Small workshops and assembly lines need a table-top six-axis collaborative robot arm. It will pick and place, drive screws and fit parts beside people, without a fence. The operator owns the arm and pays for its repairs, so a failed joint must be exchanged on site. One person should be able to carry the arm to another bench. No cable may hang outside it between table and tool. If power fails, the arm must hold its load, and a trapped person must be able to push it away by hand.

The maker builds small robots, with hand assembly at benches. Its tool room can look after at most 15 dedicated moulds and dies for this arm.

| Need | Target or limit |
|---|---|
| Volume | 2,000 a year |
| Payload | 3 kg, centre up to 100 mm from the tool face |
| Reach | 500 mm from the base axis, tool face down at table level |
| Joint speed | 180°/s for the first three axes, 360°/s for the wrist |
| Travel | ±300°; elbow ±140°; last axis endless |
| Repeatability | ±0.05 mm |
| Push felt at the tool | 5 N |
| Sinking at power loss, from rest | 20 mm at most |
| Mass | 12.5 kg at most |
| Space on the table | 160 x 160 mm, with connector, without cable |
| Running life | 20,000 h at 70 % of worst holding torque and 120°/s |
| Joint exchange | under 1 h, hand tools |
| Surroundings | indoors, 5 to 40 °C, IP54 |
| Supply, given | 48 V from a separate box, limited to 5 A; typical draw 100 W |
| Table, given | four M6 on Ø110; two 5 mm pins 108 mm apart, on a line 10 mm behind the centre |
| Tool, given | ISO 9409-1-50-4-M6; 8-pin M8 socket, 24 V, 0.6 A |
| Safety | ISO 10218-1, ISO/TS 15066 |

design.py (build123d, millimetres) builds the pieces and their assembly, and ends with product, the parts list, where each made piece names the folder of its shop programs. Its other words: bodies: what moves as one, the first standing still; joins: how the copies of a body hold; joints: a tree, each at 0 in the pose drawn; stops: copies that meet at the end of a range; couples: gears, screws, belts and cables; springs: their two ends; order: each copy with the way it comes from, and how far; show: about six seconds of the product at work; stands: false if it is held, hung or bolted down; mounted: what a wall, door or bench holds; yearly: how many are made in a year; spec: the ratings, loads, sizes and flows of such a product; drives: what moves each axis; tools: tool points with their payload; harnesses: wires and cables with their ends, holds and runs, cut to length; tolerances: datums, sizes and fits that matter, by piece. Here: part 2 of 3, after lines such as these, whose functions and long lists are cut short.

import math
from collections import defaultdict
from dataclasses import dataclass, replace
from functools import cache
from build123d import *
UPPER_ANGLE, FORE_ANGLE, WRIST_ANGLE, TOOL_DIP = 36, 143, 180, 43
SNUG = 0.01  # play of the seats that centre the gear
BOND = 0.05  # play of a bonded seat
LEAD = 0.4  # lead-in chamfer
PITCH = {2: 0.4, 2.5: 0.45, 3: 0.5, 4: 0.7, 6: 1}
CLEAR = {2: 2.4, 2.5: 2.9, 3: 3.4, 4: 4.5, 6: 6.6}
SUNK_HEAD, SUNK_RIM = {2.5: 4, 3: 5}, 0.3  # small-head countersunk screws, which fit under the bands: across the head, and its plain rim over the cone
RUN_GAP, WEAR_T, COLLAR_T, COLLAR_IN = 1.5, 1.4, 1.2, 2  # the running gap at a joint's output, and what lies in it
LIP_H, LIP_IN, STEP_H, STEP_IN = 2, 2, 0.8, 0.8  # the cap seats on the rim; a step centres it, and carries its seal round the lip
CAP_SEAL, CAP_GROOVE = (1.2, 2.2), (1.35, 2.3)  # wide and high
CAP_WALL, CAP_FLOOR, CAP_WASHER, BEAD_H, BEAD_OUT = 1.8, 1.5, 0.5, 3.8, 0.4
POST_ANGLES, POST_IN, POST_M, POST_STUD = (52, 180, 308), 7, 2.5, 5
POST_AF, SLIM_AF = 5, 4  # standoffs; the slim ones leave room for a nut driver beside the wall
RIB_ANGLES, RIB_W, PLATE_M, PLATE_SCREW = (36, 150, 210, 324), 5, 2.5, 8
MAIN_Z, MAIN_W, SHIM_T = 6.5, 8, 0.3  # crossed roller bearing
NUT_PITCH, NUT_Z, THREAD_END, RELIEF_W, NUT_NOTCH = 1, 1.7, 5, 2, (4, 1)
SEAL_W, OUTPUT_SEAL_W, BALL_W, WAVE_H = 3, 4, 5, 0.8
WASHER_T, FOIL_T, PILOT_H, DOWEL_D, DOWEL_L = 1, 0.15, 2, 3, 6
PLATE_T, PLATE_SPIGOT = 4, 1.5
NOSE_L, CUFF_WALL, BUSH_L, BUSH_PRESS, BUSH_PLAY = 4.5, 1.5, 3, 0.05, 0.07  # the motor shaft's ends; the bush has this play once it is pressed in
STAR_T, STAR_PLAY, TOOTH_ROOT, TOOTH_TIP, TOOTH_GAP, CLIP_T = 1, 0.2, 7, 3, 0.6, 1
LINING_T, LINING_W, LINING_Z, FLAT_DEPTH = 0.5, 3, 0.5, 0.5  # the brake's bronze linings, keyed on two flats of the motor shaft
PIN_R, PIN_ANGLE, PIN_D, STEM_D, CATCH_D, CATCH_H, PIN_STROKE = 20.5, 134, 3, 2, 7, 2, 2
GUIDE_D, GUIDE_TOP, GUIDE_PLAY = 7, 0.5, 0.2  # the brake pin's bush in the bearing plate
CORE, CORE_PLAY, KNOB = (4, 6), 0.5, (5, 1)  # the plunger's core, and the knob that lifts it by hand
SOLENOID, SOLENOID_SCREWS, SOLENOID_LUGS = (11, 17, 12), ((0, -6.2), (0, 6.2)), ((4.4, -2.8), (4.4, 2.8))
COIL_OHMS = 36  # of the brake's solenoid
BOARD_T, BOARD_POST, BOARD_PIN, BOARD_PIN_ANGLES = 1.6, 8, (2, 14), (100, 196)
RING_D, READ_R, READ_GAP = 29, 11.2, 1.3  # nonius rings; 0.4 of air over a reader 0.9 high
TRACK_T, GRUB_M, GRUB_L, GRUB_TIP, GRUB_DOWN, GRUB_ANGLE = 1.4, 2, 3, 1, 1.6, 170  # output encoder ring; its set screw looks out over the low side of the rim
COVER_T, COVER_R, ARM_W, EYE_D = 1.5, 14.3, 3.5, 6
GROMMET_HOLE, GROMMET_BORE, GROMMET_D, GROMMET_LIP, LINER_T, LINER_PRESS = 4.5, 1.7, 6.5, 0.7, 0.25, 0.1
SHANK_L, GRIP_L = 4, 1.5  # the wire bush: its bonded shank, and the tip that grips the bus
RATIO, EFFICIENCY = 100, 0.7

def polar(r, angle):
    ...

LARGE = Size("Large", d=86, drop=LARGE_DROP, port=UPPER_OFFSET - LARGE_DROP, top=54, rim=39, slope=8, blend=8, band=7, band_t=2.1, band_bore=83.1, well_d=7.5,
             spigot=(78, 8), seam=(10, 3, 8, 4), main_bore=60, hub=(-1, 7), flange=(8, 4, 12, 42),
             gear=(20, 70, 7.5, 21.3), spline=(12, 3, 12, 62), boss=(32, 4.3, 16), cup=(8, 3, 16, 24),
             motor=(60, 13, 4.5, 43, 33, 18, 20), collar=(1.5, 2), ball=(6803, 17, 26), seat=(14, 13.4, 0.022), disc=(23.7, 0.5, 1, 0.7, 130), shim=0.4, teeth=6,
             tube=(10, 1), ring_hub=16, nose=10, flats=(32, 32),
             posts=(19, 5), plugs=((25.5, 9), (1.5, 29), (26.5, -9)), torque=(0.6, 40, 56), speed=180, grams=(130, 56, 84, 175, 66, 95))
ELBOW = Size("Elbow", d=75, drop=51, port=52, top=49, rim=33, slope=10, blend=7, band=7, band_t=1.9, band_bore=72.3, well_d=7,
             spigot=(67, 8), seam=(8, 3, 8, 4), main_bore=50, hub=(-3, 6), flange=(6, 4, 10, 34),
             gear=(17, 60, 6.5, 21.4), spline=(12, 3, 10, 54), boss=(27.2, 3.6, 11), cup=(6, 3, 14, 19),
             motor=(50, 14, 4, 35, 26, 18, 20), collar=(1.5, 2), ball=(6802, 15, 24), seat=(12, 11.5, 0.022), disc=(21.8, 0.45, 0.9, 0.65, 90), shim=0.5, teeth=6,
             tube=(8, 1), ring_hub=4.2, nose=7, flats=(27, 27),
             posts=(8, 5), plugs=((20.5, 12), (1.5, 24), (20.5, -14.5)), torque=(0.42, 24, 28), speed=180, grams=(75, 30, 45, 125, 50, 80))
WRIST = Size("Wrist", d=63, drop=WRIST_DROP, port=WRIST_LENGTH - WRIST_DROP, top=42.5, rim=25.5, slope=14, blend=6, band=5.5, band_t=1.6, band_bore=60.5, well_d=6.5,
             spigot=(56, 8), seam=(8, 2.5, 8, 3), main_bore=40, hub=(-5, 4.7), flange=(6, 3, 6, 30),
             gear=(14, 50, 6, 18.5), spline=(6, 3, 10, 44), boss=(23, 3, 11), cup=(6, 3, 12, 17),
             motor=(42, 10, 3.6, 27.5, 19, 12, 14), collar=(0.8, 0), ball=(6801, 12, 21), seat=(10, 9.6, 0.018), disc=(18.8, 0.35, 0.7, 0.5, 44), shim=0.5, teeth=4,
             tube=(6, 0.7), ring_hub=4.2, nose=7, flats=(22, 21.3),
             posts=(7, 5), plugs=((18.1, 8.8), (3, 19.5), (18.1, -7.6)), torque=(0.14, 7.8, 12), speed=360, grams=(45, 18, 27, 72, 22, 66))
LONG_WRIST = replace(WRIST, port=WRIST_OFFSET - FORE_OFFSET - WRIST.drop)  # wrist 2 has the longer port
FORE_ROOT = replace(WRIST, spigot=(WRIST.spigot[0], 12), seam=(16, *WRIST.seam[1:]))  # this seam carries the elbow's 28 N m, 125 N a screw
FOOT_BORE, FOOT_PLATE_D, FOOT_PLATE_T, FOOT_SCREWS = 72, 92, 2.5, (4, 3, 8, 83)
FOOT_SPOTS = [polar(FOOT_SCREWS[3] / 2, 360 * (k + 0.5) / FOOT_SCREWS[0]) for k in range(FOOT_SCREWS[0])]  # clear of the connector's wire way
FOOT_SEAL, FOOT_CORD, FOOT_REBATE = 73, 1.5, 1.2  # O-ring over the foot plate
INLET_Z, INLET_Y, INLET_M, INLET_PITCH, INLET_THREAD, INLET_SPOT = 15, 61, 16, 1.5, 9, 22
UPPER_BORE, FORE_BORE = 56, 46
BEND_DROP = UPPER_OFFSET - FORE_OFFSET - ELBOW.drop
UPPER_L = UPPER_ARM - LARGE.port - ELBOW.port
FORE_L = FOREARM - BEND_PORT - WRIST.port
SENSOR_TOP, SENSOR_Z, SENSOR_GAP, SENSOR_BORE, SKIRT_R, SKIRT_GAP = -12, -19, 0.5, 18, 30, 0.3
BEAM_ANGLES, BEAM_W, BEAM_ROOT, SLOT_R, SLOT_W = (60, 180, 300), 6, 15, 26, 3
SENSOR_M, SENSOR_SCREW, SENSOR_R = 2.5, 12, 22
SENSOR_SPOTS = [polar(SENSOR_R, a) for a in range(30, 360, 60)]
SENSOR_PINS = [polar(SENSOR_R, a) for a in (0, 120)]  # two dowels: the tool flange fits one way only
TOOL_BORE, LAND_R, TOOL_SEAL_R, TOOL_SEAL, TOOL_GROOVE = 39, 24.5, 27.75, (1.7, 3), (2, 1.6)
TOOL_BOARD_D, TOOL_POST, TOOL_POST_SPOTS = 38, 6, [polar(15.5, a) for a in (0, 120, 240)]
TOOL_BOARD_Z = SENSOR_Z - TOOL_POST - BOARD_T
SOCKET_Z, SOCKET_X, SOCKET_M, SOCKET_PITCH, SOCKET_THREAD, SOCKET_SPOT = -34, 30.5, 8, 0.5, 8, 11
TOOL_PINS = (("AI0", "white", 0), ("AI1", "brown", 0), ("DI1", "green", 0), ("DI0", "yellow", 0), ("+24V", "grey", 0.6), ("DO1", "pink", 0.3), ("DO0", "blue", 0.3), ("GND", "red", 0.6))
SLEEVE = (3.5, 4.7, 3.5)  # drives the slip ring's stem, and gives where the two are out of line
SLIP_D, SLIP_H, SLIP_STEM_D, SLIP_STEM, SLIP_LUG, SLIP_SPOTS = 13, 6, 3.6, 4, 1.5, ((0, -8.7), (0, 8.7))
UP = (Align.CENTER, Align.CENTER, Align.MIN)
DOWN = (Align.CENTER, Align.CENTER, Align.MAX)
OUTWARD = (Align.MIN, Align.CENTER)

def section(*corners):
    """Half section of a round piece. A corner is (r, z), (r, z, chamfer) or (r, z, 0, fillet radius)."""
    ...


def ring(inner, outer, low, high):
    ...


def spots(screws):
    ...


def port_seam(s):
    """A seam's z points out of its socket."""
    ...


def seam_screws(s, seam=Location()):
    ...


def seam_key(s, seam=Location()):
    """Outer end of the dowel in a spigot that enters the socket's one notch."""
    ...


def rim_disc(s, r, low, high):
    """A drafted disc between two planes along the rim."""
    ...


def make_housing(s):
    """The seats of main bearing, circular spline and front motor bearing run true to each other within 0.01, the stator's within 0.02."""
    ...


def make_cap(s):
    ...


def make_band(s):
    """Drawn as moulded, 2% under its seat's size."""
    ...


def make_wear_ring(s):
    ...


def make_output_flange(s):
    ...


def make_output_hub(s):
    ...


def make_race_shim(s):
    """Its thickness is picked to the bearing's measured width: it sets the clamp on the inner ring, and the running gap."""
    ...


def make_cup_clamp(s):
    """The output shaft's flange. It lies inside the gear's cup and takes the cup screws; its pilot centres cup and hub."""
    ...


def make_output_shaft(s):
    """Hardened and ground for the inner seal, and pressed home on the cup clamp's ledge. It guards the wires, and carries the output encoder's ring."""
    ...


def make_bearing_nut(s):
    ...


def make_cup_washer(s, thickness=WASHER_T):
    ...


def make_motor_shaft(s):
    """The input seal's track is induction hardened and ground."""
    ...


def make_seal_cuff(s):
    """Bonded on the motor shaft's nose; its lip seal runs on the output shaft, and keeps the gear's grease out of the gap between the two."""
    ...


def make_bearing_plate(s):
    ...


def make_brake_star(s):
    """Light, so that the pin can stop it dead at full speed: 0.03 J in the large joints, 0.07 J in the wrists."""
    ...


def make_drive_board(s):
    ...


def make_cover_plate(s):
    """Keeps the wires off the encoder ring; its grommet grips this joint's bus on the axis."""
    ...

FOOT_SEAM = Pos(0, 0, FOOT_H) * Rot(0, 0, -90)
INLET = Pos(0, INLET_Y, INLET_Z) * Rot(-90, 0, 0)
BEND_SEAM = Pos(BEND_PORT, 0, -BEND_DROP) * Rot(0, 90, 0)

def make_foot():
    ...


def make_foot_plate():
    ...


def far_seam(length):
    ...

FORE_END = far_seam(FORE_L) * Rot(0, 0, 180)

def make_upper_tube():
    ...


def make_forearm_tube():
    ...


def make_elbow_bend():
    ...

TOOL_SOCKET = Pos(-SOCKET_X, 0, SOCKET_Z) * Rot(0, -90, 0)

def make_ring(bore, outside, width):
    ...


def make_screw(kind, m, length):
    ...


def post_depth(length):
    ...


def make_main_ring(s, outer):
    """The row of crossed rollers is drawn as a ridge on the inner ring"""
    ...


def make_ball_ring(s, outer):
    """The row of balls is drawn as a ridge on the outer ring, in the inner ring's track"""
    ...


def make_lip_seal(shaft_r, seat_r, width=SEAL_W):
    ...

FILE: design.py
def make_tail_bush(s):
    """Drawn as sold: pressing it in closes its bore by its excess."""
    return make_ring(s.tube[0] + BUSH_PLAY + BUSH_PRESS, s.tube[0] + 2 + BUSH_PRESS, BUSH_L)


def make_wire_liner(s):
    """Lines cup clamp and output shaft from the wire bush on, and is flared over the shaft's mouth: the wires touch no steel."""
    bore, low, top = s.tube[0] / 2 - s.tube[1] + LINER_PRESS / 2, SHANK_L - s.spigot[1], s.tube_top + LINER_T
    with BuildPart() as liner:
        revolve(section((bore - LINER_T, low), (bore, low), (bore, s.tube_top), (s.tube[0] / 2 - 0.1, s.tube_top), (s.tube[0] / 2 - 0.1, top),
                        (bore - LINER_T, top, 0, 0.4)), Axis.Z)
    return liner.part


def make_grommet():
    bore, neck, lip, top = GROMMET_BORE / 2, GROMMET_HOLE / 2, GROMMET_D / 2, COVER_T + GROMMET_LIP
    with BuildPart() as grommet:
        revolve(section((bore, -GROMMET_LIP, 0, 0.5), (lip, -GROMMET_LIP, 0, 0.4), (lip, 0), (neck, 0), (neck, COVER_T), (lip, COVER_T), (lip, top, 0, 0.4), (bore, top, 0, 0.5)), Axis.Z)
    return grommet.part


def make_wire_bush(s):
    """Its tip grips the bus on the axis, so that all twist stays in the straight stretch up to the grommet. z = 0 on the cup clamp's end."""
    shank, grip = (s.tube[0] - BOND) / 2 - s.tube[1], GROMMET_BORE / 2
    with BuildPart() as bush:
        revolve(section((grip, -s.nose, 0, 0.5), (grip + 1.2, -s.nose, 0, 0.4), (shank + 1, -1), (shank + 1, 0), (shank, 0), (shank, SHANK_L, 0.3),
                        (shank - 0.6, SHANK_L), (grip + 0.6, GRIP_L + 0.6 - s.nose), (grip, GRIP_L - s.nose)), Axis.Z)
    return bush.part


def make_circular_spline(s):
    with BuildPart() as spline:  # the fine teeth of both splines are drawn as smooth faces, and the oval cam round
        revolve(section((s.pitch_r + 0.05, 0, 0.3), (s.gear[1] / 2, 0, 0.5), (s.gear[1] / 2, s.gear[2], 0.5), (s.pitch_r + 0.05, s.gear[2])), Axis.Z)
        with Locations(*spots(s.spline)):
            Hole(CLEAR[s.spline[1]] / 2)
    return spline.part


def make_flexspline(s):
    r, t, boss, top, bore = s.pitch_r - 0.1, 0.024 * s.pitch_r, s.boss[0] / 2, s.gear[3] + s.gear[2], s.boss[2] / 2
    with BuildPart() as cup:
        revolve(section((bore, 0), (r, 0, 0, 4 * t), (r, top), (r - t, top), (r - t, t, 0, 3 * t), (boss, t), (boss, s.boss[1]), (bore, s.boss[1], 0.5)), Axis.Z)
        with Locations(*spots(s.cup)):
            Hole(CLEAR[s.cup[1]] / 2)
    return cup.part


def make_wave_generator(s):
    r, balls, w = 0.976 * s.pitch_r - 0.15, 0.82 * s.pitch_r, s.gear[2]
    with BuildPart() as cam:
        revolve(section((s.seat[0] / 2, 0), (r, 0, 0.3), (r, w, 0.3), (s.seat[0] / 2, w, 0.3)), Axis.Z)
        for low in (0, w - 1):  # between the races of the flexible bearing
            revolve(ring(balls - 0.8, balls + 0.8, low, low + 1), Axis.Z, mode=Mode.SUBTRACT)
    return cam.part


def make_stator(s):
    with BuildPart() as stack:
        revolve(ring(s.motor[3] / 2, s.motor_r, 0, s.motor[1]), Axis.Z)
        with PolarLocations(s.motor[3] / 2, s.motor[5]):
            Box(2.4, 1.2, s.motor[1], align=UP, mode=Mode.SUBTRACT)
    return stack.part


def make_end_winding(s):
    inner, outer, tall = s.motor[3] / 2 + 1.3, s.motor_r - 1.8, s.motor[2]
    with BuildPart() as coils:
        revolve(section((inner, 0), (outer, 0), (outer, tall, 1), (inner, tall, 1)), Axis.Z)
        with Locations((0, 0, 1)):
            with PolarLocations((inner + outer) / 2, s.motor[5], 180 / s.motor[5]):
                Box(outer - inner + 2, 0.8, tall, align=UP, mode=Mode.SUBTRACT)
    return coils.part


def make_rotor(s):
    outer, tall = s.motor[3] / 2 - 0.5, s.motor[1] + 2 * s.collar[1]
    with BuildPart() as rotor:
        revolve(section((s.motor[4] / 2, 0, 0.3), (outer, 0), (outer, tall), (s.motor[4] / 2, tall, 0.3)), Axis.Z)
        with PolarLocations(outer, s.motor[6]):
            Box(4, 0.5, tall, align=UP, mode=Mode.SUBTRACT)
    return rotor.part


def make_motor_ring(s):
    return make_ring(s.seat[0], RING_D, s.shaft_top - s.clip_z - CLIP_T)


def make_output_ring(s):
    """It slides on the plain shaft down onto a 0.4 feeler foil on the reader, and is locked there; the controller is then taught its zero."""
    with BuildPart() as encoder:
        Cylinder(RING_D / 2, TRACK_T, align=UP)
        Cylinder(s.tube[0] / 2 + GRUB_L, s.ring_hub, align=UP, rotation=(0, 0, 180))
        Hole(s.tube[0] / 2 + SNUG)
        with Locations(Pos(RING_D / 2, 0, s.ring_hub - GRUB_DOWN) * Rot(0, 90, 0)):
            Cylinder(GRUB_M / 2, RING_D / 2, align=DOWN, mode=Mode.SUBTRACT)
    return encoder.part


def make_set_screw():
    with BuildPart() as screw:  # ISO 4026
        revolve(section((0, 0), (GRUB_M / 2, 0), (GRUB_M / 2, (GRUB_M - GRUB_TIP) / 2 - GRUB_L), (GRUB_TIP / 2, -GRUB_L), (0, -GRUB_L)), Axis.Z)
        with BuildSketch():
            RegularPolygon(0.45, 6, major_radius=False)
        extrude(amount=-1.2, mode=Mode.SUBTRACT)
    return screw.part


def make_circlip(s):
    groove = s.seat[1] / 2
    with BuildPart() as clip:
        with BuildSketch():
            Circle(groove + 1.9)
            with Locations((groove + 1.4, 0)):
                RectangleRounded(3.4, 8, 1)
            Circle(groove, mode=Mode.SUBTRACT)
            Rectangle(s.seat[0], 2, align=OUTWARD, mode=Mode.SUBTRACT)
        extrude(amount=CLIP_T)
    return clip.part


def make_disc_spring(s):
    """Drawn as fitted."""
    inner, outer, t, high, land = s.seat[0] / 2 + 0.15, s.disc[0] / 2, s.disc[1], s.disc[3], 0.5
    with BuildPart() as spring:
        revolve(section((outer - land, 0), (outer, 0), (outer, t), (outer - land, t), (inner + land, high), (inner, high), (inner, high - t), (inner + land, high - t)), Axis.Z)
    return spring.part


def make_brake_shim(s):
    """DIN 988, picked from 0.1 to 1.0 in steps of 0.05: it takes up the stack's scatter, and sets the torque at which the star slips."""
    return make_ring(s.seat[0] + 0.1, s.seat[0] + 2 * LINING_W, s.shim)


def make_solenoid():
    with BuildPart() as body:
        Box(*SOLENOID, align=UP)
        fillet(body.edges().filter_by(Axis.Z), 2)
        Hole((STEM_D + CORE_PLAY) / 2)
        with Locations((0, 0, 1)):
            Cylinder((CORE[0] + CORE_PLAY) / 2, CORE[1] + PIN_STROKE + 0.5, align=UP, mode=Mode.SUBTRACT)
        with Locations(*SOLENOID_SCREWS):
            Hole(1, 5)
        with Locations(*SOLENOID_LUGS):
            Cylinder(0.4, BOARD_T + 1, align=DOWN)
    return body.part


def make_brake_pin():
    """The solenoid's plunger, drawn lifted; its collar drops between the star's teeth. z = 0 on the bearing plate.
    The bush guides it and takes the blow; the solenoid has play for their offset. With the cap off, its knob lifts it by hand."""
    r, stem, low, core = PIN_D / 2, STEM_D / 2, GUIDE_TOP + PIN_STROKE, BOARD_POST + BOARD_T + 1.5 + PIN_STROKE
    tip, knob = PIN_STROKE + 0.2 - PLATE_T, BOARD_POST + BOARD_T + SOLENOID[2] + PIN_STROKE + 0.7
    with BuildPart() as pin:
        revolve(section((0, tip), (r, tip, 0.3), (r, low), (CATCH_D / 2, low), (CATCH_D / 2, low + CATCH_H), (stem, low + CATCH_H),
                        (stem, core), (CORE[0] / 2, core), (CORE[0] / 2, core + CORE[1]), (stem, core + CORE[1]),
                        (stem, knob), (KNOB[0] / 2, knob), (KNOB[0] / 2, knob + KNOB[1], 0.3), (0, knob + KNOB[1])), Axis.Z)
    return pin.part


def make_cap_seal(s):
    """Drawn at its free height; the cap squeezes it by a third."""
    low = (STEP_H + CAP_GROOVE[1] - CAP_SEAL[1]) / 2
    with BuildPart() as seal:
        add(rim_disc(s, s.r - LIP_IN + CAP_SEAL[0], low, low + CAP_SEAL[1]))
        add(rim_disc(s, s.r - LIP_IN, -CAP_SEAL[1], 2 * CAP_SEAL[1]), mode=Mode.SUBTRACT)
    return seal.part


def make_o_ring(bore, cord):
    with BuildPart() as seal:
        Torus((bore + cord) / 2, cord / 2)
    return seal.part


def make_tool_seal():
    """Soft foam, drawn at its free height: squeezed by 30% it loads the sensor's beams with under 10 N."""
    return make_ring(2 * TOOL_SEAL_R - TOOL_SEAL[0], 2 * TOOL_SEAL_R + TOOL_SEAL[0], TOOL_SEAL[1])


def make_slip_ring_stator():
    with BuildPart() as stator:
        Cylinder(SLIP_D / 2, SLIP_H, align=UP)
        with BuildSketch():
            SlotCenterPoint((0, 0), SLIP_SPOTS[1], 5)
        extrude(amount=SLIP_LUG)
        Hole(SLIP_STEM_D / 2 + 0.05, 1)
        with Locations((0, 0, 1)):
            Cylinder(SLIP_D / 2 - 1.5, SLIP_H - 2, align=UP, mode=Mode.SUBTRACT)
        with Locations(*SLIP_SPOTS):
            Hole(1.1)
    return stator.part


def make_slip_ring_rotor():
    stem, end = SLIP_STEM_D / 2, WRIST.tube_top - WRIST.cover_top
    with BuildPart() as rotor:
        revolve(section((0, end - SLIP_STEM), (stem, end - SLIP_STEM, 0.3), (stem, 1.05), (SLIP_D / 2 - 1.55, 1.05),
                        (SLIP_D / 2 - 1.55, SLIP_H - 1.05), (0, SLIP_H - 1.05)), Axis.Z)
    return rotor.part


def make_gauge():
    """Two full bridges with their grids at both roots of a beam, on a flexible carrier whose tail is soldered to the tool board."""
    x, t = BEAM_ROOT, 0.2
    with BuildPart() as gauge:
        with BuildSketch(Plane.XZ):
            Polygon((x, -TOOL_POST), (x + 3, -TOOL_POST), (x + 3, t - TOOL_POST), (x + t, t - TOOL_POST), (x + t, -t), (SLOT_R, -t), (SLOT_R, 0), (x, 0), align=None)
        extrude(amount=BEAM_W / 2 - 0.2, both=True)
    return gauge.part


def make_tool_socket():
    """M8, 8 pins, IEC 61076-2-104."""
    with BuildPart() as plug:
        revolve(section((0, -SOCKET_THREAD), (SOCKET_M / 2, -SOCKET_THREAD, LEAD), (SOCKET_M / 2, 0), (4, 0.5), (4, 8, LEAD), (2.9, 8), (2.9, 3), (0, 3)), Axis.Z)
        with BuildSketch():
            RegularPolygon(4.5, 6, major_radius=False)
        extrude(amount=1.5)
        with Locations((0, 0, 3), *[(*polar(1.9, 360 * k / 7), 3) for k in range(7)]):
            Cylinder(0.3, 4, align=UP)
    return plug.part


def make_base_connector():
    """M12 hybrid, IEC 63171-7 type I: two power pins and a data pair in a screen of its own; the shell takes the cable's earthed braid."""
    with BuildPart() as plug:
        revolve(section((0, -INLET_THREAD), (INLET_M / 2, -INLET_THREAD, 0.8), (INLET_M / 2, 1), (6, 1), (6, 15, 0.6), (4.8, 15), (4.8, 6), (0, 6)), Axis.Z)
        with BuildSketch():
            RegularPolygon(9, 6, major_radius=False)
        extrude(amount=5)
        with Locations((-2, 2, 6), (2, 2, 6)):
            Cylinder(0.75, 7, align=UP)
        with BuildSketch(Plane.XY.offset(6)):
            with Locations((0, -1.8)):
                RectangleRounded(5, 3, 1)
                RectangleRounded(4.4, 2.4, 0.7, mode=Mode.SUBTRACT)
                with GridLocations(1.8, 0, 2, 1):
                    Circle(0.3)
        extrude(amount=6)
    return plug.part


# ---------------------------------------------------------------- where each copy stands
FLIP = Rot(180, 0, 0)
TURNS = {"base": 0, "shoulder": UPPER_ANGLE, "elbow": FORE_ANGLE - UPPER_ANGLE, "wrist 1": FORE_ANGLE + 90 - WRIST_ANGLE, "wrist 2": TOOL_DIP}  # from the controller's zero
TRAVEL = dict.fromkeys(TURNS, 360) | {"elbow": 160}  # each way; the elbow's joint can turn 360, but the arm, is folded shut at 160. Wrist 3 is endless
BASE_AT = FOOT_SEAM
SHOULDER_SEAM = BASE_AT * port_seam(LARGE)
SHOULDER_AT = SHOULDER_SEAM * Rot(0, 0, 90 + UPPER_ANGLE)
UPPER_AT = SHOULDER_AT * port_seam(LARGE)
ELBOW_AT = UPPER_AT * far_seam(UPPER_L) * port_seam(ELBOW).inverse()
BEND_AT = ELBOW_AT * Rot(0, 0, TURNS["elbow"] - 180)
FORE_AT = BEND_AT * BEND_SEAM
WRIST1_AT = FORE_AT * FORE_END * port_seam(WRIST).inverse()
WRIST1_SEAM = WRIST1_AT * Rot(0, 0, TURNS["wrist 1"] + 90)
WRIST2_AT = WRIST1_SEAM * port_seam(LONG_WRIST).inverse()
WRIST2_SEAM = WRIST2_AT * Rot(0, 0, 180 + TOOL_DIP)
WRIST3_AT = WRIST2_SEAM * port_seam(WRIST).inverse()

places, bodies, pieces = defaultdict(list), defaultdict(list, foot=[]), {}
joins, joints, stops, couples, springs, drives, harnesses, order, closing = [], [], [], [], [], [], [], [], []


def at(frame, x=0, y=0, z=0):
    return [round(v, 4) for v in (frame * Pos(x, y, z)).position]


def way(frame, x=0, y=0, z=0):
    return [round(v, 7) for v in (frame * Pos(x, y, z)).position - frame.position]


def made(material, finish, **more):
    return {"material": material, "finish": finish, **more}


def bought(name, material, finish, grams, **more):
    return {"bought": name, "material": material, "finish": finish, "grams": grams, **more}


def thread(male, d, pitch, start, end, x=0, y=0):
    return {"male": male, "d": d, "pitch": pitch, "from": [x, y, start], "to": [x, y, end]}


def put(name, piece, body, *where):
    """Stands copies of a piece on a body, and gives their names."""
    pieces[name] = piece if "bought" in piece else {"folder": name.lower().replace(" ", "_"), **piece}
    names = [f"{name}-{len(places[name]) + k + 1}" for k in range(len(where))]
    places[name] += where
    bodies[body] += names
    return names


def step(names, frame, side=1, travel=130):
    return {"put": names, "from": way(frame, z=side), "travel": travel}


def group(name, first, *steps):
    return {"group": name, "steps": [{"put": first}, *steps]}


def cap_screw(m, length):
    return {"bought": f"ISO4762 M{m}x{length}"}


def sunk_screw(m, length):
    return bought(f"small-head countersunk Torx screw M{m}x{length}, head {SUNK_HEAD[m]}, class 8.8", "steel", "zinc steel", round(0.006 * m * m * length, 2),
                  threads=[thread(True, m, PITCH[m], (m - SUNK_HEAD[m]) / 2 - SUNK_RIM, -length)])


def standoff(length, flats=POST_AF):
    return bought(f"male-female hexagon standoff M{POST_M} x {length} + {POST_STUD}, {flats} across flats, brass", "brass", "nickel", round(0.0074 * flats**2 * length, 1),
                  threads=[thread(True, POST_M, PITCH[POST_M], -0.7, -POST_STUD), thread(False, POST_M, PITCH[POST_M], length, length - post_depth(length))])


GREY, BLUE, BRIGHT = "#7b7b7a paint", "#7fb4dc plastic", "anodised aluminium"
BUTTON_SCREW = {"bought": f"ISO7380 M{POST_M}x5", "finish": "blackened steel"}
DOWEL = {"bought": f"ISO2338 {DOWEL_D}x{DOWEL_L}"}
BRAKE_SOLENOID = f"pull solenoid 12 V, {COIL_OHMS} ohm, 0.5 W to hold, 4 W for 0.2 s to lift, stroke {PIN_STROKE}, with cone pole, catch pin, hand knob and return spring"
NONIUS = f"magnetic encoder ring {RING_D}, absolute, nonius tracks of 32 and 31 pole pairs on a steel back"
SLIP_RING = "slip ring, 4 ways, 60 V, 2 A, gold contacts"
SPRING_L = BOARD_POST + BOARD_T - GUIDE_TOP - PIN_STROKE - CATCH_H


def key_spigot(s, seam, body, copy):
    """Presses the clocking dowel into that copy's spigot, and gives the step."""
    place = seam_key(s, seam)
    dowel = put("Dowel", DOWEL, body, place * Pos(0, 0, -DOWEL_L))
    joins.append([dowel[0], copy, "press"])
    return step(dowel, place, travel=10)

def build_joint(name, s, frame, seam, case, output, on_cover=()):
    """One joint, built aside. case: the body of its housing; output: the body of its flange, which stands at seam; on_cover: more steps on its cover plate."""
    n, rotor, clutch, pin = s.name, f"{name} rotor", f"{name} brake clutch", f"{name} brake"
    twisted = name in TURNS  # the bus passes its hollow shaft without a slip ring
    up = lambda z, base=frame: base * Pos(0, 0, z)
    around = lambda points, z, base=frame, turn=Location(): [base * Pos(x, y, z) * turn for x, y in points]
    reducer = f"strain wave reducer, cup component set {s.gear[0]} for a hollow shaft, bore {s.seat[0]} H6, {RATIO} to 1, {s.torque[1]} N m"
    motor = f"frameless torque motor {s.motor[0]} x {s.motor[1]}, bore {s.motor[4]}, {s.torque[0]} N m, 48 V"
    main = f"crossed roller bearing {s.main_bore} x {2 * s.main_r:g} x {MAIN_W}, slim"
    ball = {"bought": f"BEARING {s.ball[0]}"}

    housing = put("Long wrist housing" if s is LONG_WRIST else f"{n} housing",
                  made("aluminium A380", GREY, threads=[thread(False, 2 * s.nut_r, NUT_PITCH, RUN_GAP, THREAD_END)]), case, frame)
    inlet = put(f"{n} input seal", bought(f"rotary shaft seal {s.ball[1]} x {2 * s.inlet_r:g} x {SEAL_W}", "rubber NBR", "black rubber", 1), case, up(s.front_z - 0.3) * FLIP)
    stator = put(f"{n} stator", bought(motor, "laminated silicon steel", "steel", round(0.7 * s.grams[3])), case, up(s.stack_z))
    coils = put(f"{n} winding", bought(motor, "copper, potted", "copper", round(0.15 * s.grams[3])), case, up(s.stack_z) * FLIP, up(s.stack_top))
    shaft = put(f"{n} motor shaft", made("steel C45", "blackened steel"), rotor, frame)
    magnets = put(f"{n} rotor", bought(motor, "steel ring with neodymium magnets", "nickel", s.grams[4]), rotor, up(s.rotor_z))
    inner = put(f"{n} motor bearing inner", ball, rotor, up(s.front_z), up(s.rear_z))
    outer = put(f"{n} motor bearing outer", ball, case, up(s.front_z), up(s.rear_z))
    bush = put(f"{n} tail bush", bought(f"polymer sleeve bush {s.tube[0]} x {s.tube[0] + 2} x {BUSH_L}, dry running to 3 m/s, pv 2", "PPS, filled with carbon and solid lubricant", "black plastic", 0.15), rotor, up(s.shaft_top - BUSH_L))
    wave = put(f"{n} wave washer", bought(f"wave spring washer for bearing {s.ball[0]}, 1.6 free, 35 N at {WAVE_H}", "spring steel", "bright steel", 0.3, flexible=True), case, up(s.rear_z + BALL_W))  # drawn flat
    plate = put(f"{n} bearing plate", made("aluminium 6061-T6", "aluminium"), case, frame)
    pin_bush = put("Brake pin bush", bought(f"hardened drill bush {PIN_D + GUIDE_PLAY} x {GUIDE_D} x {PLATE_T + GUIDE_TOP}", "hardened steel", "ground steel", 1.1), case, up(s.plate_z) * s.brake)
    board_pins = put("Board dowel", {"bought": "ISO2338 {}x{}".format(*BOARD_PIN)}, case, *around(s.pin_spots, s.plate_z))
    plate_screws = put("Plate screw", cap_screw(PLATE_M, PLATE_SCREW), case, *around(s.rib_spots, s.plate_top))

    cam = put(f"{n} wave generator", bought(reducer, "bearing steel", "bright steel", s.grams[2]), rotor, up(s.gear_z))
    clips = put(f"{n} circlip", bought(f"shaft circlip DIN 471 {s.seat[0]} x {CLIP_T}", "spring steel", "blackened steel", 0.6, flexible=True), rotor, up(s.gear_z - CLIP_T), up(s.clip_z))
    cuff = put(f"{n} seal cuff", made("aluminium 6061-T6", "aluminium"), rotor, up(s.gear_z - NOSE_L - SEAL_W))
    lip = put(f"{n} inner seal", bought(f"rotary shaft seal {s.tube[0]} x {s.seat[0]} x {SEAL_W}", "rubber NBR", "black rubber", 0.3), rotor, up(s.gear_z - NOSE_L) * FLIP)
    spline = put(f"{n} circular spline", bought(reducer, "cast iron", "grey steel", s.grams[0]), case, up(s.gear_z))
    spline_screws = put(f"{n} spline screw", cap_screw(*s.spline[1:3]), case, *around(spots(s.spline), s.gear_z, turn=FLIP))
    hub = put(f"{n} output hub", made("steel C45", "blackened steel"), output, seam)
    dowel = put("Dowel", DOWEL, output, *around([s.dowel_spot], s.hub[0] - DOWEL_L / 2, seam))
    tube_at = frame * Rot(0, 0, GRUB_ANGLE)
    tube = put(f"{n} output shaft", made("stainless steel 420", "ground steel"), output, tube_at)
    clamp = put(f"{n} cup clamp", made("steel C45", "blackened steel"), output, seam)
    liner = put(f"{n} wire liner", bought(f"flared PTFE sleeve {s.tube[0] - 2 * s.tube[1]:g} x {LINER_T}", "PTFE", "white plastic", 1), output,
                frame if twisted else up(s.tube_top - s.spigot[1]) * FLIP)  # under a slip ring it goes in from the output end, where its flare takes the bush's place
    washer = put(f"{n} cup washer", made("steel DC01", "blackened steel"), output, up(s.floor_z + FOIL_T, seam))
    foils = put(f"{n} friction foil", bought(f"diamond-coated friction shim for gear size {s.gear[0]}, friction 0.55", "spring steel", "nickel", round(0.0007 * s.boss[0] ** 2, 1)),
                output, up(s.floor_z, seam), up(s.cup_z - FOIL_T, seam))  # with them the cup's screws hold three times the peak torque
    cup = put(f"{n} flexspline", bought(reducer, "alloy steel", "bright steel", s.grams[1]), output, up(s.cup_z, seam))
    cup_screws = put(f"{n} cup screw", cap_screw(*s.cup[1:3]), output, *around(spots(s.cup), s.hub[0], seam, FLIP))
    race = put(f"{n} main bearing inner", bought(main, "bearing steel", "ground steel", s.grams[5] / 2), output, up(MAIN_Z))
    race += put(f"{n} main bearing outer", bought(main, "bearing steel", "ground steel", s.grams[5] / 2), case, up(MAIN_Z))
    shim = put(f"{n} race shim", made("stainless steel 304", "steel"), output, up(MAIN_Z - SHIM_T))
    nut = put(f"{n} bearing nut", made("steel C45", "blackened steel", threads=[thread(True, 2 * s.nut_r, NUT_PITCH, NUT_Z + 0.6, THREAD_END + 0.3)]), case, frame)
    seal = put(f"{n} output seal", bought(f"rotary shaft seal {2 * s.journal_r:g} x {2 * s.seal_r:g} x {OUTPUT_SEAL_W}", "rubber NBR", "black rubber", 4), case, up(NUT_Z))
    flange = put(f"{n} output flange", made("steel C45", "nickel"), output, seam)
    flange_screws = put(f"{n} flange screw", cap_screw(*s.flange[1:3]), output, *around(spots(s.flange), -s.spigot[1], seam, FLIP))
    guide = put(f"{n} wire bush", bought(f"rubber cable sleeve for a {s.tube[0] - 2 * s.tube[1]:g} hole, {s.nose} long, grips 1.8 to 2.3", "rubber NBR", "black rubber", 0.3),
                output, up(-s.spigot[1], seam)) if twisted else []
    wear = put(f"{n} wear ring", made("PTFE", "white plastic"), output, seam)

    linings = put(f"{n} brake lining", made("phosphor bronze", "bronze"), rotor, up(s.lining_z), up(s.star_z + STAR_T))
    star = put(f"{n} brake star", made("spring steel", "steel"), clutch, up(s.star_z) * Rot(0, 0, PIN_ANGLE + 180 / s.teeth))
    across, thick, free, fitted, newtons = s.disc
    discs = put(f"{n} disc spring", bought(f"disc spring {across} x {s.seat[0] + 0.3} x {thick}, {free} free, {newtons} N at {fitted}", "spring steel", "blackened steel",
                                           round(0.004 * across**2 * thick, 1), flexible=True), rotor, up(s.disc_z + fitted) * FLIP, up(s.disc_z + fitted))
    brake_shim = put(f"{n} brake shim", bought(f"shim ring {s.seat[0]} x {s.seat[0] + 2 * LINING_W} x {s.shim}, steel, DIN 988", "steel", "bright steel", 0.5), rotor, up(s.shim_z))
    fast = put(f"{n} motor encoder ring", bought(f"{NONIUS}, bore {s.seat[0]}", "steel, bonded ferrite", "black", 7), rotor, up(s.clip_z + CLIP_T))
    ring_at = up(s.ring_z, tube_at)
    grub_r, grub_z = s.tube[0] / 2 + GRUB_L, s.ring_hub - GRUB_DOWN
    grub_thread = {"male": False, "d": GRUB_M, "pitch": PITCH[GRUB_M], "from": [grub_r, 0, grub_z], "to": [s.tube[0] / 2, 0, grub_z]}
    slow = put(f"{n} output encoder ring", bought(f"{NONIUS}, hub {s.ring_hub} high with bore {s.tube[0]}", "steel, bonded ferrite", "black", round(3.3 + 0.95 * s.ring_hub),
                                                  threads=[grub_thread]), output, ring_at)
    grub = put("Encoder set screw", bought(f"flat-point set screw ISO 4026 M{GRUB_M}x{GRUB_L}", "steel", "blackened steel", 0.05,
                                           threads=[thread(True, GRUB_M, PITCH[GRUB_M], 0, (GRUB_M - GRUB_TIP) / 2 - GRUB_L)]),
               output, ring_at * Pos(grub_r, 0, grub_z) * Rot(0, 90, 0))
    posts = put("Board standoff", standoff(BOARD_POST, SLIM_AF), case, *around(s.post_spots, s.plate_top))
    board = put(f"{n} drive board", made("FR4", "green"), case, up(s.board_z))
    coil = put("Brake solenoid", bought(BRAKE_SOLENOID, "steel, copper", "zinc steel", 10, threads=[thread(False, 2, PITCH[2], 0, 5, x, y) for x, y in SOLENOID_SCREWS]), case, up(s.board_top) * s.brake)
    catch = put("Brake pin", bought(BRAKE_SOLENOID, "hardened steel", "steel", 1.3), pin, up(s.plate_top) * s.brake)
    spring = put("Brake spring", bought(BRAKE_SOLENOID, "spring steel", "steel", 0.1, flexible=True), case, up(s.board_top - SPRING_L) * s.brake)  # 10 free, 12 coils
    coil_screws = put("Solenoid screw", cap_screw(2, 5), case, *around(SOLENOID_SCREWS, s.board_z, frame * s.brake, FLIP))
    mid_posts = put(f"{n} cover standoff", standoff(s.posts[0], SLIM_AF), case, *around(s.post_spots, s.board_top))
    cover = put(f"{n} cover plate", made("aluminium 5052-H32", "aluminium"), case, up(s.cover_z))
    grommet = put("Grommet", bought(f"rubber grommet for a {GROMMET_HOLE} mm hole, grips 1.8 to 2.3, {COVER_T} mm panel", "rubber", "black rubber", 0.1),
                  case, up(s.cover_z)) if twisted else []
    top_posts = put(f"{n} cap standoff", standoff(s.posts[1]), case, *around(s.post_spots, s.cover_top))
    gasket = put(f"{n} cap seal", bought(f"closed-cell EPDM foam sealing ring {s.d - 2 * LIP_IN} x {CAP_SEAL[0]} x {CAP_SEAL[1]}", "foam", "black rubber", 0.4), case, frame)
    cap = put(f"{n} cap", made("PC-ABS", BLUE), case, frame)
    cap_washers = put("Cap screw washer", bought(f"captive nylon sealing washer M{POST_M}", "PA6", "black plastic", 0.01), case, *around(s.post_spots, s.well_z + CAP_FLOOR))
    cap_screws = put("Cap screw", BUTTON_SCREW, case, *around(s.post_spots, s.well_z + CAP_FLOOR + CAP_WASHER))

    # Screws and bearing nuts go in with thread locker, which also seals their threads; it is no join here
    joins.extend([copy, b[0], "glue"] for a, b in ((stator, housing), (magnets, shaft), (cuff, shaft), (fast, shaft), (outer[:1], housing), (guide, clamp)) for copy in a)
    joins.extend([copy, b[0], "press"] for a, b in ((inlet, housing), (seal, nut), (lip, cuff), (inner, shaft), (cam, shaft), (bush, shaft), (dowel, hub), (race[:1], hub), (tube, clamp),
                                                    (liner, tube), (pin_bush + board_pins, plate)) for copy in a)
    joins.append([coil[0], board[0], "solder"])
    order.append(group(
        name, housing, step(inlet, frame, -1), step(stator + coils, frame),
        group(rotor, shaft, step(magnets, frame), step([inner[0], outer[0]], frame, -1), step([inner[1], outer[1]], frame), step(bush, frame)),
        group(f"{name} plate", plate, step(pin_bush, frame), step(board_pins, frame)),
        *[step(names, frame) for names in ([f"@{rotor}"], wave, [f"@{name} plate"], plate_screws)],
        group(f"{name} cuff", cuff, step(lip, frame, -1)),
        group(f"{name} shaft", tube, step([f"@{name} cuff"], frame, -1), step(clamp, frame, -1)),  # the seal goes over the shaft's cone in plain view, its lip trailing
        *[step(names, frame, -1) for names in (cam, clips[:1], [f"@{name} shaft"])],
        group(f"{name} gear", spline, step(cup, frame, -1)),  # cup and circular spline are meshed first, and the slowly turned cam enters them last
        step([f"@{name} gear"], frame, -1), step(spline_screws, frame, -1),  # a dial gauge on the cup's wall, which is still open to view, proves the mesh
        group(f"{name} output", hub, step(dowel, frame, -1), step(race, frame, -1)),
        *[step(names, frame, -1) for names in (foils[1:], washer, foils[:1], [f"@{name} output"], cup_screws)],  # two guide studs in the clamp line up the holes
        group(f"{name} nut", nut, step(seal, frame, -1)),
        *[step(names, frame, -1) for names in (shim, [f"@{name} nut"], flange, flange_screws, wear, guide) if names], key_spigot(s, seam, output, flange[0]),
        *[step([copy], frame) for copy in (linings[0], *star, linings[1], *discs, *brake_shim, clips[1])],  # the star's slip is measured here, and the shim changed to suit
        step(fast, frame), step(posts, frame),
        group(f"{name} board", board, step(coil + catch + spring, frame), step(coil_screws, frame, -1)),
        step([f"@{name} board"], frame), step(mid_posts, frame),
        step(slow, frame), step(grub, ring_at * Rot(0, 90, 0)),  # the ring rests on its feeler foil until the screw is tight
        step(liner, frame, 1 if twisted else -1),
        group(f"{name} cover", cover, *(on_cover or [step(grommet, frame, travel=10)])),
        step([f"@{name} cover"], frame), step(top_posts, frame)))
    closing.extend(step(names, frame, travel=35) for names in (gasket, cap, cap_washers, cap_screws))

    axis, carried = way(frame, z=1), name in ("base", "shoulder")  # these two housings turn about their own flanges
    joints.append({"name": name, "type": "hinge", "on": output if carried else case, "moves": case if carried else output, "at": at(frame, z=MAIN_Z + MAIN_W / 2), "axis": axis,
                   **({"range": [-TRAVEL[name] - TURNS[name], TRAVEL[name] - TURNS[name]]} if twisted else {})})
    joints.append({"name": rotor, "type": "hinge", "on": case, "moves": rotor, "at": at(frame, z=s.stack_z), "axis": axis})
    joints.append({"name": clutch, "type": "hinge", "on": rotor, "moves": clutch, "at": at(frame, z=s.star_z + STAR_T / 2), "axis": axis, "holds_by": linings[1:] + star})  # slips when the pin catches it
    joints.append({"name": pin, "type": "slide", "on": case, "moves": pin, "at": at(frame * s.brake, z=s.board_top), "axis": way(frame, z=-1), "range": [0, PIN_STROKE], "holds_by": coil + catch})  # only while the coil has current
    stops.extend([{"joint": pin, "at": 0, "between": catch + coil}, {"joint": pin, "at": PIN_STROKE, "between": catch + pin_bush}])
    springs.append({"copy": spring[0], "from": [case, at(frame * s.brake, z=s.board_top)], "to": [pin, at(frame * s.brake, z=s.board_top - SPRING_L)]})
    couples.append({"follows": rotor, "drive": name, "ratio": RATIO if carried else -RATIO, "between": cam + cup, "unit": True})
    drives.append({"joint": name, "by": stator + magnets, "rated": min(EFFICIENCY * RATIO * s.torque[0], s.torque[1]), "peak": s.torque[2], "speed": s.speed, "brake": True})
    return {"name": name, "size": s, "frame": frame, "board": board[0], "grips": grommet + guide, "winding": coils[1], "tube": tube[0], "post": mid_posts[0], "last": top_posts[0]}


def close_seam(s, seam, body):
    """The ring of radial screws through a socket into its spigot, and the band that is stretched over them."""
    heads = seam_screws(s, seam)
    screws = put("Small seam screw" if s.d == WRIST.d else "Seam screw", sunk_screw(*s.seam[1:3]), body, *heads)
    order.extend(step([screw], head, travel=10) for screw, head in zip(screws, heads))
    order.append({"put": put(f"{s.name} band", made("rubber NBR", "black rubber"), body, seam), "in_place": "opened"})  # a closed ring, slipped on before the seam is shut and then rolled into its seat


order.append({"put": put("Foot", made("aluminium 6061-T6", BRIGHT), "foot", Location())})
order.append(step(put("Base connector", bought("circular connector M12 hybrid, IEC 63171-7 type I, 4 pins (2 for power, a screened data pair), panel, 63 V, 12 A", "brass, nickel plated", "nickel", 18,
                                               threads=[thread(True, INLET_M, INLET_PITCH, 0, -INLET_THREAD)]), "foot", INLET), INLET))
base = build_joint("base", LARGE, BASE_AT, BASE_AT, "base housing", "foot")
order.append(step(["@base"], BASE_AT, travel=30))
close_seam(LARGE, BASE_AT, "foot")

shoulder = build_joint("shoulder", LARGE, SHOULDER_AT, SHOULDER_SEAM, "upper arm", "base housing")
order.append(step(["@shoulder"], SHOULDER_AT, travel=30))
close_seam(LARGE, SHOULDER_SEAM, "base housing")
order.append(group("upper tube", put("Upper tube", made("aluminium 6061-T6", BRIGHT), "upper arm", UPPER_AT),
                   key_spigot(LARGE, UPPER_AT, "upper arm", "Upper tube-1"), key_spigot(ELBOW, UPPER_AT * far_seam(UPPER_L), "upper arm", "Upper tube-1")))
order.append(step(["@upper tube"], UPPER_AT, travel=30))
close_seam(LARGE, UPPER_AT, "upper arm")

elbow = build_joint("elbow", ELBOW, ELBOW_AT, BEND_AT, "upper arm", "forearm")
order.append(step(["@elbow"], UPPER_AT, travel=30))
close_seam(ELBOW, ELBOW_AT * port_seam(ELBOW), "upper arm")
order.append(step(put("Elbow bend", made("aluminium A356", GREY), "forearm", BEND_AT), BEND_AT, -1, 30))
close_seam(ELBOW, BEND_AT, "forearm")
order.append(group("forearm tube", put("Forearm tube", made("aluminium 6061-T6", BRIGHT), "forearm", FORE_AT),
                   key_spigot(FORE_ROOT, FORE_AT, "forearm", "Forearm tube-1"), key_spigot(WRIST, FORE_AT * FORE_END, "forearm", "Forearm tube-1")))
order.append(step(["@forearm tube"], FORE_AT, travel=30))
close_seam(FORE_ROOT, FORE_AT, "forearm")

wrist1 = build_joint("wrist 1", WRIST, WRIST1_AT, WRIST1_SEAM, "forearm", "wrist 2 housing")
order.append(step(["@wrist 1"], FORE_AT, travel=30))
close_seam(WRIST, WRIST1_AT * port_seam(WRIST), "forearm")

wrist2 = build_joint("wrist 2", LONG_WRIST, WRIST2_AT, WRIST2_SEAM, "wrist 2 housing", "wrist 3 housing")
order.append(step(["@wrist 2"], WRIST1_AT, -1, 30))
close_seam(WRIST, WRIST1_SEAM, "wrist 2 housing")

SLIP_AT = WRIST3_AT * Pos(0, 0, WRIST.cover_top)
wrist3 = build_joint("wrist 3", WRIST, WRIST3_AT, WRIST3_AT, "wrist 3 housing", "tool", [  # the endless joint's cover plate carries the slip ring
    step(put("Slip ring stator", bought(SLIP_RING, "PBT", "black plastic", 2), "wrist 3 housing", SLIP_AT)
         + put("Slip ring rotor", bought(SLIP_RING, "brass", "gold", 2), "tool", SLIP_AT), WRIST3_AT),
    step(put("Slip ring screw", cap_screw(2, 5), "wrist 3 housing", *[SLIP_AT * Pos(x, y, SLIP_LUG) for x, y in SLIP_SPOTS]), WRIST3_AT),
    step(put("Slip ring nut", {"bought": "ISO4032 M2"}, "wrist 3 housing", *[SLIP_AT * Pos(x, y, -COVER_T) * FLIP for x, y in SLIP_SPOTS]), WRIST3_AT, -1),
    step(put("Slip ring sleeve", bought("silicone sleeve {} x {} x {}".format(*SLEEVE), "silicone", "white rubber", 0.1), "tool", WRIST3_AT * Pos(0, 0, WRIST.tube_top - SLEEVE[2])), WRIST3_AT, -1),
])
joins += [["Slip ring sleeve-1", other, "press"] for other in ("Slip ring rotor-1", wrist3["tube"])]
order.append(step(["@wrist 3"], WRIST2_AT, -1, 30))
close_seam(WRIST, WRIST2_SEAM, "wrist 3 housing")


def on_tool(name, piece, *where):
    return put(name, piece, "tool", *[WRIST3_AT * place for place in where])


gauges = on_tool("Strain gauge", bought("strain gauge sensor, two 1 kohm full bridges, compensated for aluminium, on a flexible tail", "polyimide", "amber plastic", 0.1, flexible=True),
                 *[Pos(0, 0, SENSOR_Z) * Rot(0, 0, a) for a in BEAM_ANGLES])
joins += [[gauge, *to] for gauge in gauges for to in (("Sensor body-1", "glue"), ("Tool board-1", "solder"))]
flange_pins = on_tool("Dowel", DOWEL, *[Pos(x, y, SENSOR_Z - DOWEL_L / 2) for x, y in SENSOR_PINS])
joins += [[dowel, "Tool flange-1", "press"] for dowel in flange_pins]
order.append(group(
    "tool end", on_tool("Sensor body", made("aluminium 7075-T6", BRIGHT), Location()),
    step(gauges, WRIST3_AT, -1),
    step(on_tool("Tool standoff", standoff(TOOL_POST), *[Pos(x, y, SENSOR_Z) * FLIP for x, y in TOOL_POST_SPOTS]), WRIST3_AT, -1),
    step(on_tool("Tool board", made("FR4", "green"), Pos(0, 0, TOOL_BOARD_Z)), WRIST3_AT, -1),
    step(on_tool("Tool board screw", BUTTON_SCREW, *[Pos(x, y, TOOL_BOARD_Z) * FLIP for x, y in TOOL_POST_SPOTS]), WRIST3_AT, -1),
    group("tool flange", on_tool("Tool flange", made("aluminium 6061-T6", BRIGHT), Location()),
          step(flange_pins, WRIST3_AT),
          step(on_tool("Tool seal", bought("soft closed-cell silicone foam sealing ring {:g} x {} x {}".format(2 * TOOL_SEAL_R, *TOOL_SEAL), "foam", "black rubber", 0.2),
                       Pos(0, 0, SENSOR_Z - (SENSOR_GAP + TOOL_GROOVE[1] + TOOL_SEAL[1]) / 2)), WRIST3_AT),
          step(on_tool("Tool socket", bought("circular connector M8 A, 8 pins, panel, front mount, 30 V, 1.5 A", "brass, nickel plated", "nickel", 5,
                                             threads=[thread(True, SOCKET_M, SOCKET_PITCH, 0, -SOCKET_THREAD)]), TOOL_SOCKET), WRIST3_AT * TOOL_SOCKET)),
    step(["@tool flange"], WRIST3_AT, -1),
    step(on_tool("Sensor screw", cap_screw(SENSOR_M, SENSOR_SCREW), *[Pos(x, y, SENSOR_TOP) for x, y in SENSOR_SPOTS]), WRIST3_AT)))
order.append(step(["@tool end"], WRIST3_AT, -1, 30))
close_seam(WRIST, WRIST3_AT, "tool")

PLATE_AT = Pos(0, 0, FOOT_PLATE_T + 0.5) * FLIP
order += closing
order.append(step(put("Foot seal", {"bought": f"ORING {FOOT_SEAL}x{FOOT_CORD}"}, "foot", PLATE_AT * Pos(0, 0, -FOOT_REBATE / 2)), PLATE_AT, travel=20))
order.append(step(put("Foot plate", made("aluminium 5052-H32", "aluminium"), "foot", PLATE_AT), PLATE_AT, travel=20))
order.append(step(put("Foot plate screw", sunk_screw(*FOOT_SCREWS[1:3]), "foot", *[PLATE_AT * Pos(x, y, FOOT_PLATE_T) for x, y in FOOT_SPOTS]), PLATE_AT, travel=20))

# ---------------------------------------------------------------- wiring
# Rails: 48 V from the control box through the base connector (2 A as a rule, 4.6 A at most; the box limits it to 5 A), from board to board.
#   As far as the elbow it runs in AWG22 (6.6 A), 0.25 mm2 in the shafts (5.5 A), and Micro-Fit plugs (5 A). The elbow's 2.5 A fuse guards AWG24 (5 A)
#   and XH plugs (3 A); each wrist's slow 1.6 A fuse guards AWG28 (2.2 A), the slip ring and PH plugs (2 A).
#   Where a fuse lies between J1 and J2 they are of two series, so that the bus can't be plugged in backwards: Micro-Fit and XH at the elbow, XH and PH at the wrists.
#   Each drive board has its own link capacitors and a suppressor diode; the box has the brake resistor. Cut off from that, a drive shorts its motor at 53 V.
#   Each drive board makes 12 V, 0.6 A for gate drivers and brake, from that 5 V for the encoders, and 3.3 V for each of its two processors.
#   The tool board makes 0, 12 or 24 V, 0.6 A for the tool, 3.3 V, and 2.5 V for the gauges.
# Data: RS-485 in a twisted pair of its own beside the two loose supply wires; the transceivers bear 70 V on it.
# Twist: all are fine-stranded PTFE wires, laid straight at the controller's zero, and gripped on the axis at both ends of each shaft.
#   360 degrees each way are 4090 degrees a metre on the wrists' 88 mm, of the 4400 that AWG28 bears, and 2980 of 3270 on the large joints' 121 mm.
# Seams: the bus parts at each one, at J1 under the next cap or at a plug pair in foot and forearm. Joints and tubes come with their harnesses
#   finished and tested; a plug is pushed through the port's window before the seam is shut, and no contact is loaded on the arm.
# Motors: each has three half bridges and two shunts on its joint's board, and three leads to J3 (peaks of 5.5, 2.8 and 2.7 A by size).
# Brakes: each solenoid is soldered to J4 of its joint's board. Q7 gives it the full 12 V to lift the pin, then pulses of 35 % to hold it;
#   without current its spring drops the pin.
# Encoders: U1 and U2 of each board read the motor's and the output's nonius ring; they need no cable. They measure differences of field between
#   poles 1.28 mm wide, so an even stray field drops out, and 3 mm further off the other ring's field is down to a thousandth.
# Two channels: the drive's processor reads U1, and can stop the bridges and open the brake's low side, Q7. The monitor reads U2, the currents and
#   the bus, and can cut the 12 V of gate drivers and brake. They compare angles, and each stops the joint if they differ or the box falls silent.
# Force sensor: three gauges are soldered to J3, J4 and J5 of the tool board and read by its U1.
# Stop button: it is on the pendant; the drives brake to rest, then the control box cuts the 48 V. Under 35 V the monitor's switch, Q8, opens by itself.
BUS = (("+48V", "red"), ("GND", "black"), ("BUS_A", "white"), ("BUS_B", "black-white"))
PHASES = (("U", "yellow"), ("V", "green"), ("W", "blue"))
DATA_WIRE = "AWG28 PTFE flex twisted pair"
TWIST_SLACK = 0.5  # a full turn shortens the stretch by 0.1


def plug(joint, ref, **more):
    return {"board": joint["board"], "ref": ref, **more}


def leads(copy, place, pitch):
    """Wires that a bought unit comes with; they leave along the z of their place, side by side along its y."""
    return {"on": copy, "by": "lead", "at": at(place), "out": way(place, z=1), "row": way(place, y=1), "pitch": pitch}


def bus(name, after, ends, holds, run, wire, amps, plus="+48V"):
    wires = [[plus if pin == 1 else net, *(f"{end}.{pin}" for end in ends), f"{f'{wire} PTFE flex' if pin < 3 else DATA_WIRE} {colour}", amps if pin < 3 else 0.03] for pin, (net, colour) in enumerate(BUS, 1)]
    harnesses.append({"name": name, "after": after, "ends": ends, "holds": holds, "runs": [run], "wires": wires})


def arch_z(s):
    return s.cap_z - 4.2


def tape(copy, frame, bore, z):
    return {"by": "tape", "on": copy, "at": at(frame, 1.4 - bore / 2, 0, z), "along": way(frame, z=1)}


def inline(copy, place, side, mate, **more):
    """One half of a latched plug pair that lies along the z of its place."""
    return {"on": copy, "by": "Micro-Fit 2x2", "at": at(place), "out": way(place, z=side), "row": way(place, y=1), "mates": mate, **more}


def into_port(joint):
    """The way through the side port's window, up past the board's flat, and over into J1. The plug passes it as it is."""
    s, frame = joint["size"], joint["frame"]
    x, y = s.plugs[0]
    return [at(frame, s.riser_x, 0, s.drop + 7), at(frame, s.riser_x, 2, s.board_top + 4), at(frame, (x + s.riser_x) / 2, y / 2 + 1, arch_z(s))]


def in_window(joint, y=0):
    s = joint["size"]
    return at(joint["frame"], s.r + 3, y, s.drop + 20)


def through_joint(joint, lengths, wire, amps, far_end, onward):
    """The joint's own harness: from J2 over to the grommet, straight down the hollow shaft to the wire bush, and on to its plug.
    It is threaded on the bench, where J2's housing goes on and the joint is tested with it."""
    s, frame = joint["size"], joint["frame"]
    (x, y), top, low = s.plugs[1], s.cover_z + COVER_T / 2, GRIP_L / 2 - s.spigot[1] - s.nose
    holds = {hold: {"by": copy, "at": at(frame, z=z), "along": way(frame, z=-1)} for hold, copy, z in zip(("grommet", "bush"), joint["grips"], (top, low))}
    run = ["shaft", lengths[0], at(frame, x / 2, y / 2, arch_z(s)), "grommet", round(top - low + TWIST_SLACK, 1), "bush", lengths[1], *onward, "far"]
    bus(f"Bus through {joint['name']}", joint["last"], {"shaft": plug(joint, "J2", fitted_in_place=True, keyed="label"), "far": far_end}, holds, run, wire, amps,
        "+48V" if s is LARGE else "+48V_FUSED>+48V")


for joint, length, gauge, amps in ((base, 55, 22, 5.5), (shoulder, 55, 22, 5.5), (elbow, 54, 24, 2.8), (wrist1, 50, 26, 2.7), (wrist2, 50, 26, 2.7), (wrist3, 50, 26, 2.7)):
    s, frame = joint["size"], joint["frame"]
    x, y = s.plugs[2]
    harnesses.append({
        "name": f"Motor of {joint['name']}", "after": joint["winding"],
        "ends": {"motor": leads(joint["winding"], frame * Pos(s.motor_r - 1.8, -1.5, s.stack_top + 2) * Rot(0, 90, 0), 1.4), "board": plug(joint, "J3", after=joint["post"])},
        "runs": [["motor", length, at(frame, s.flat_x + 2.8, -4, s.plate_top), at(frame, s.flat_x + 2.5, y + 1, s.board_top + 6), at(frame, (x + s.flat_x + 3) / 2, y, s.board_top + (20.5 if s is LARGE else 14)), "board"]],
        "wires": [[net, f"motor.{pin}", f"board.{pin}", f"AWG{gauge} PTFE {colour}", amps] for pin, (net, colour) in enumerate(PHASES, 1)]})

FOOT_PAIR, FORE_PAIR = Pos(0, 5 - FOOT_BORE / 2, 44), FORE_AT * Pos(5 - FORE_BORE / 2, 0, -8)
bus("Bus in the foot", "Base connector-1", {"inlet": leads("Base connector-1", INLET * Pos(0, 0, -INLET_THREAD) * Rot(180, 0, 90), 2),  # the connector's potting holds its leads
                                            "pair": inline("Foot-1", FOOT_PAIR, -1, "Bus through base.far")},
    {"tape": tape("Foot-1", Rot(0, 0, 90), FOOT_BORE, 20)}, ["inlet", 100, [0, 20, INLET_Z], [0, -22, INLET_Z - 5], "tape", 17, "pair"], "AWG22", 4.6)
through_joint(base, (39, 50), "0.25 mm2", 4.6, inline("Foot-1", FOOT_PAIR, 1, "Bus in the foot.pair", after="@base"), [])
through_joint(shoulder, (39, 88), "0.25 mm2", 3.8, plug(base, "J1", after="@shoulder"), into_port(base))
bus("Bus in the upper arm", "Upper tube-1", {"shoulder": plug(shoulder, "J1", after="@upper tube"), "elbow": plug(elbow, "J1", after="@elbow", out=way(ELBOW_AT, y=-1))},
    {"near tape": tape("Upper tube-1", UPPER_AT, UPPER_BORE, 35), "far tape": tape("Upper tube-1", UPPER_AT, UPPER_BORE, UPPER_L - 45)},
    ["shoulder", 120, *into_port(shoulder)[:0:-1], in_window(shoulder), "near tape", 55, "far tape", 100,
     in_window(elbow, -3), at(ELBOW_AT, ELBOW.riser_x, -6, ELBOW.board_top + 2), at(ELBOW_AT, ELBOW.plugs[0][0] + 4, -7, ELBOW.board_top + 4), "elbow"], "AWG22", 2.8)
through_joint(elbow, (30, 105), "AWG24", 1.9, inline("Forearm tube-1", FORE_PAIR, -1, "Bus in the forearm.pair"),  # its slack lies in the bend
              [at(BEND_AT, -8, 8, -30), at(BEND_AT, 10, 15, -BEND_DROP), at(BEND_AT, 25, 0, -BEND_DROP)])
bus("Bus in the forearm", "Forearm tube-1", {"pair": inline("Forearm tube-1", FORE_PAIR, 1, "Bus through elbow.far"), "wrist": plug(wrist1, "J1", after="@wrist 1")},
    {"near tape": tape("Forearm tube-1", FORE_AT, FORE_BORE, 20), "far tape": tape("Forearm tube-1", FORE_AT, FORE_BORE, FORE_L - 25)},
    ["pair", 22, "near tape", 70, "far tape", 110, *into_port(wrist1)[1:], "wrist"], "AWG24", 1.9)
through_joint(wrist1, (26, 80), "AWG28", 1.4, plug(wrist2, "J1", after="@wrist 2"), into_port(wrist2))
through_joint(wrist2, (26, 64), "AWG28", 0.9, plug(wrist3, "J1", after="@wrist 3"), into_port(wrist3))
bus("Slip ring, fixed side", "@wrist 3 cover", {"ring": leads("Slip ring stator-1", SLIP_AT * Rot(0, 0, 150) * Pos(SLIP_D / 2, 0, SLIP_H - 1.2) * Rot(0, 90, 0), 1), "board": plug(wrist3, "J2", keyed="label")}, {},
    ["ring", 28, at(SLIP_AT, -8.5, 10, SLIP_H - 0.3), at(SLIP_AT, -2, 17.5, SLIP_H), "board"], "AWG26", 0.5, "+48V_FUSED")
bus("Slip ring, turning side", "@wrist 3 cover", {"ring": leads("Slip ring rotor-1", WRIST3_AT * Pos(0, 0, WRIST.tube_top - SLIP_STEM) * Rot(180, 0, 90), 1),
                                                  "board": {"board": "Tool board-1", "ref": "J1", "fitted_in_place": True}}, {},
    ["ring", 125, at(WRIST3_AT), *[at(WRIST3_AT, *polar(7, a), SENSOR_TOP + 1) for a in range(0, 360, 90)], "board"], "AWG26", 0.5)
harnesses.append({
    "name": "Tool socket", "after": "Tool board screw-1",
    "ends": {"board": {"board": "Tool board-1", "ref": "J2", "fitted_in_place": True}, "socket": leads("Tool socket-1", WRIST3_AT * TOOL_SOCKET * Pos(0, 0, -SOCKET_THREAD) * FLIP, 0.8)},
    "runs": [["board", 60, at(WRIST3_AT, 9, 9, SOCKET_Z - 2), at(WRIST3_AT, 0, 15, SOCKET_Z - 2), at(WRIST3_AT, -8, 5, SOCKET_Z), "socket"]],
    "wires": [[net, f"board.{pin}", f"socket.{pin}", f"AWG28 PTFE {colour}", amps] for pin, (net, colour, amps) in enumerate(TOOL_PINS, 1)]})


def copies(name, piece):
    return [place * piece for place in places[name]]


if __name__ == "__main__":
    assembly = Compound(children=[
        *copies("Foot", make_foot()),  # Foot
        *copies("Foot seal", make_o_ring(FOOT_SEAL, FOOT_CORD)),  # Foot seal

        *copies("Foot plate", make_foot_plate()),  # Foot plate
        *copies("Foot plate screw", make_screw("sunk", *FOOT_SCREWS[1:3])),  # Foot plate screw
        *copies("Base connector", make_base_connector()),  # Base connector
        *copies("Upper tube", make_upper_tube()),  # Upper tube
        *copies("Elbow bend", make_elbow_bend()),  # Elbow bend
        *copies("Forearm tube", make_forearm_tube()),  # Forearm tube
        *copies("Long wrist housing", make_housing(LONG_WRIST)),  # Long wrist housing
        *copies("Large housing", make_housing(LARGE)),  # Large housing
        *copies("Large cap", make_cap(LARGE)),  # Large cap
        *copies("Large cap seal", make_cap_seal(LARGE)),  # Large cap seal
        *copies("Large band", make_band(LARGE)),  # Large band
        *copies("Large wear ring", make_wear_ring(LARGE)),  # Large wear ring
        *copies("Large output flange", make_output_flange(LARGE)),  # Large output flange
        *copies("Large output hub", make_output_hub(LARGE)),  # Large output hub
        *copies("Large output shaft", make_output_shaft(LARGE)),  # Large output shaft
        *copies("Large bearing nut", make_bearing_nut(LARGE)),  # Large bearing nut
        *copies("Large cup clamp", make_cup_clamp(LARGE)),  # Large cup clamp
        *copies("Large cup washer", make_cup_washer(LARGE)),  # Large cup washer
        *copies("Large friction foil", make_cup_washer(LARGE, FOIL_T)),  # Large friction foil
        *copies("Large race shim", make_race_shim(LARGE)),  # Large race shim
        *copies("Large motor shaft", make_motor_shaft(LARGE)),  # Large motor shaft
        *copies("Large bearing plate", make_bearing_plate(LARGE)),  # Large bearing plate
        *copies("Large brake star", make_brake_star(LARGE)),  # Large brake star
        *copies("Large drive board", make_drive_board(LARGE)),  # Large drive board
        *copies("Large cover plate", make_cover_plate(LARGE)),  # Large cover plate
        *copies("Large circular spline", make_circular_spline(LARGE)),  # Large circular spline
        *copies("Large flexspline", make_flexspline(LARGE)),  # Large flexspline
        *copies("Large wave generator", make_wave_generator(LARGE)),  # Large wave generator
        *copies("Large stator", make_stator(LARGE)),  # Large stator
        *copies("Large rotor", make_rotor(LARGE)),  # Large rotor
        *copies("Large circlip", make_circlip(LARGE)),  # Large circlip
        *copies("Large disc spring", make_disc_spring(LARGE)),  # Large disc spring
        *copies("Large brake shim", make_brake_shim(LARGE)),  # Large brake shim
        *copies("Large winding", make_end_winding(LARGE)),  # Large winding
        *copies("Large main bearing inner", make_main_ring(LARGE, outer=False)),  # Large main bearing inner
        *copies("Large main bearing outer", make_main_ring(LARGE, outer=True)),  # Large main bearing outer
        *copies("Large motor bearing inner", make_ball_ring(LARGE, outer=False)),  # Large motor bearing inner
        *copies("Large motor bearing outer", make_ball_ring(LARGE, outer=True)),  # Large motor bearing outer
        *copies("Large input seal", make_lip_seal(LARGE.ball[1] / 2, LARGE.inlet_r)),  # Large input seal
        *copies("Large output seal", make_lip_seal(LARGE.journal_r, LARGE.seal_r, OUTPUT_SEAL_W)),  # Large output seal
        *copies("Large wire bush", make_wire_bush(LARGE)),  # Large wire bush
        *copies("Large tail bush", make_tail_bush(LARGE)),  # Large tail bush
        *copies("Large wire liner", make_wire_liner(LARGE)),  # Large wire liner
        *copies("Large seal cuff", make_seal_cuff(LARGE)),  # Large seal cuff
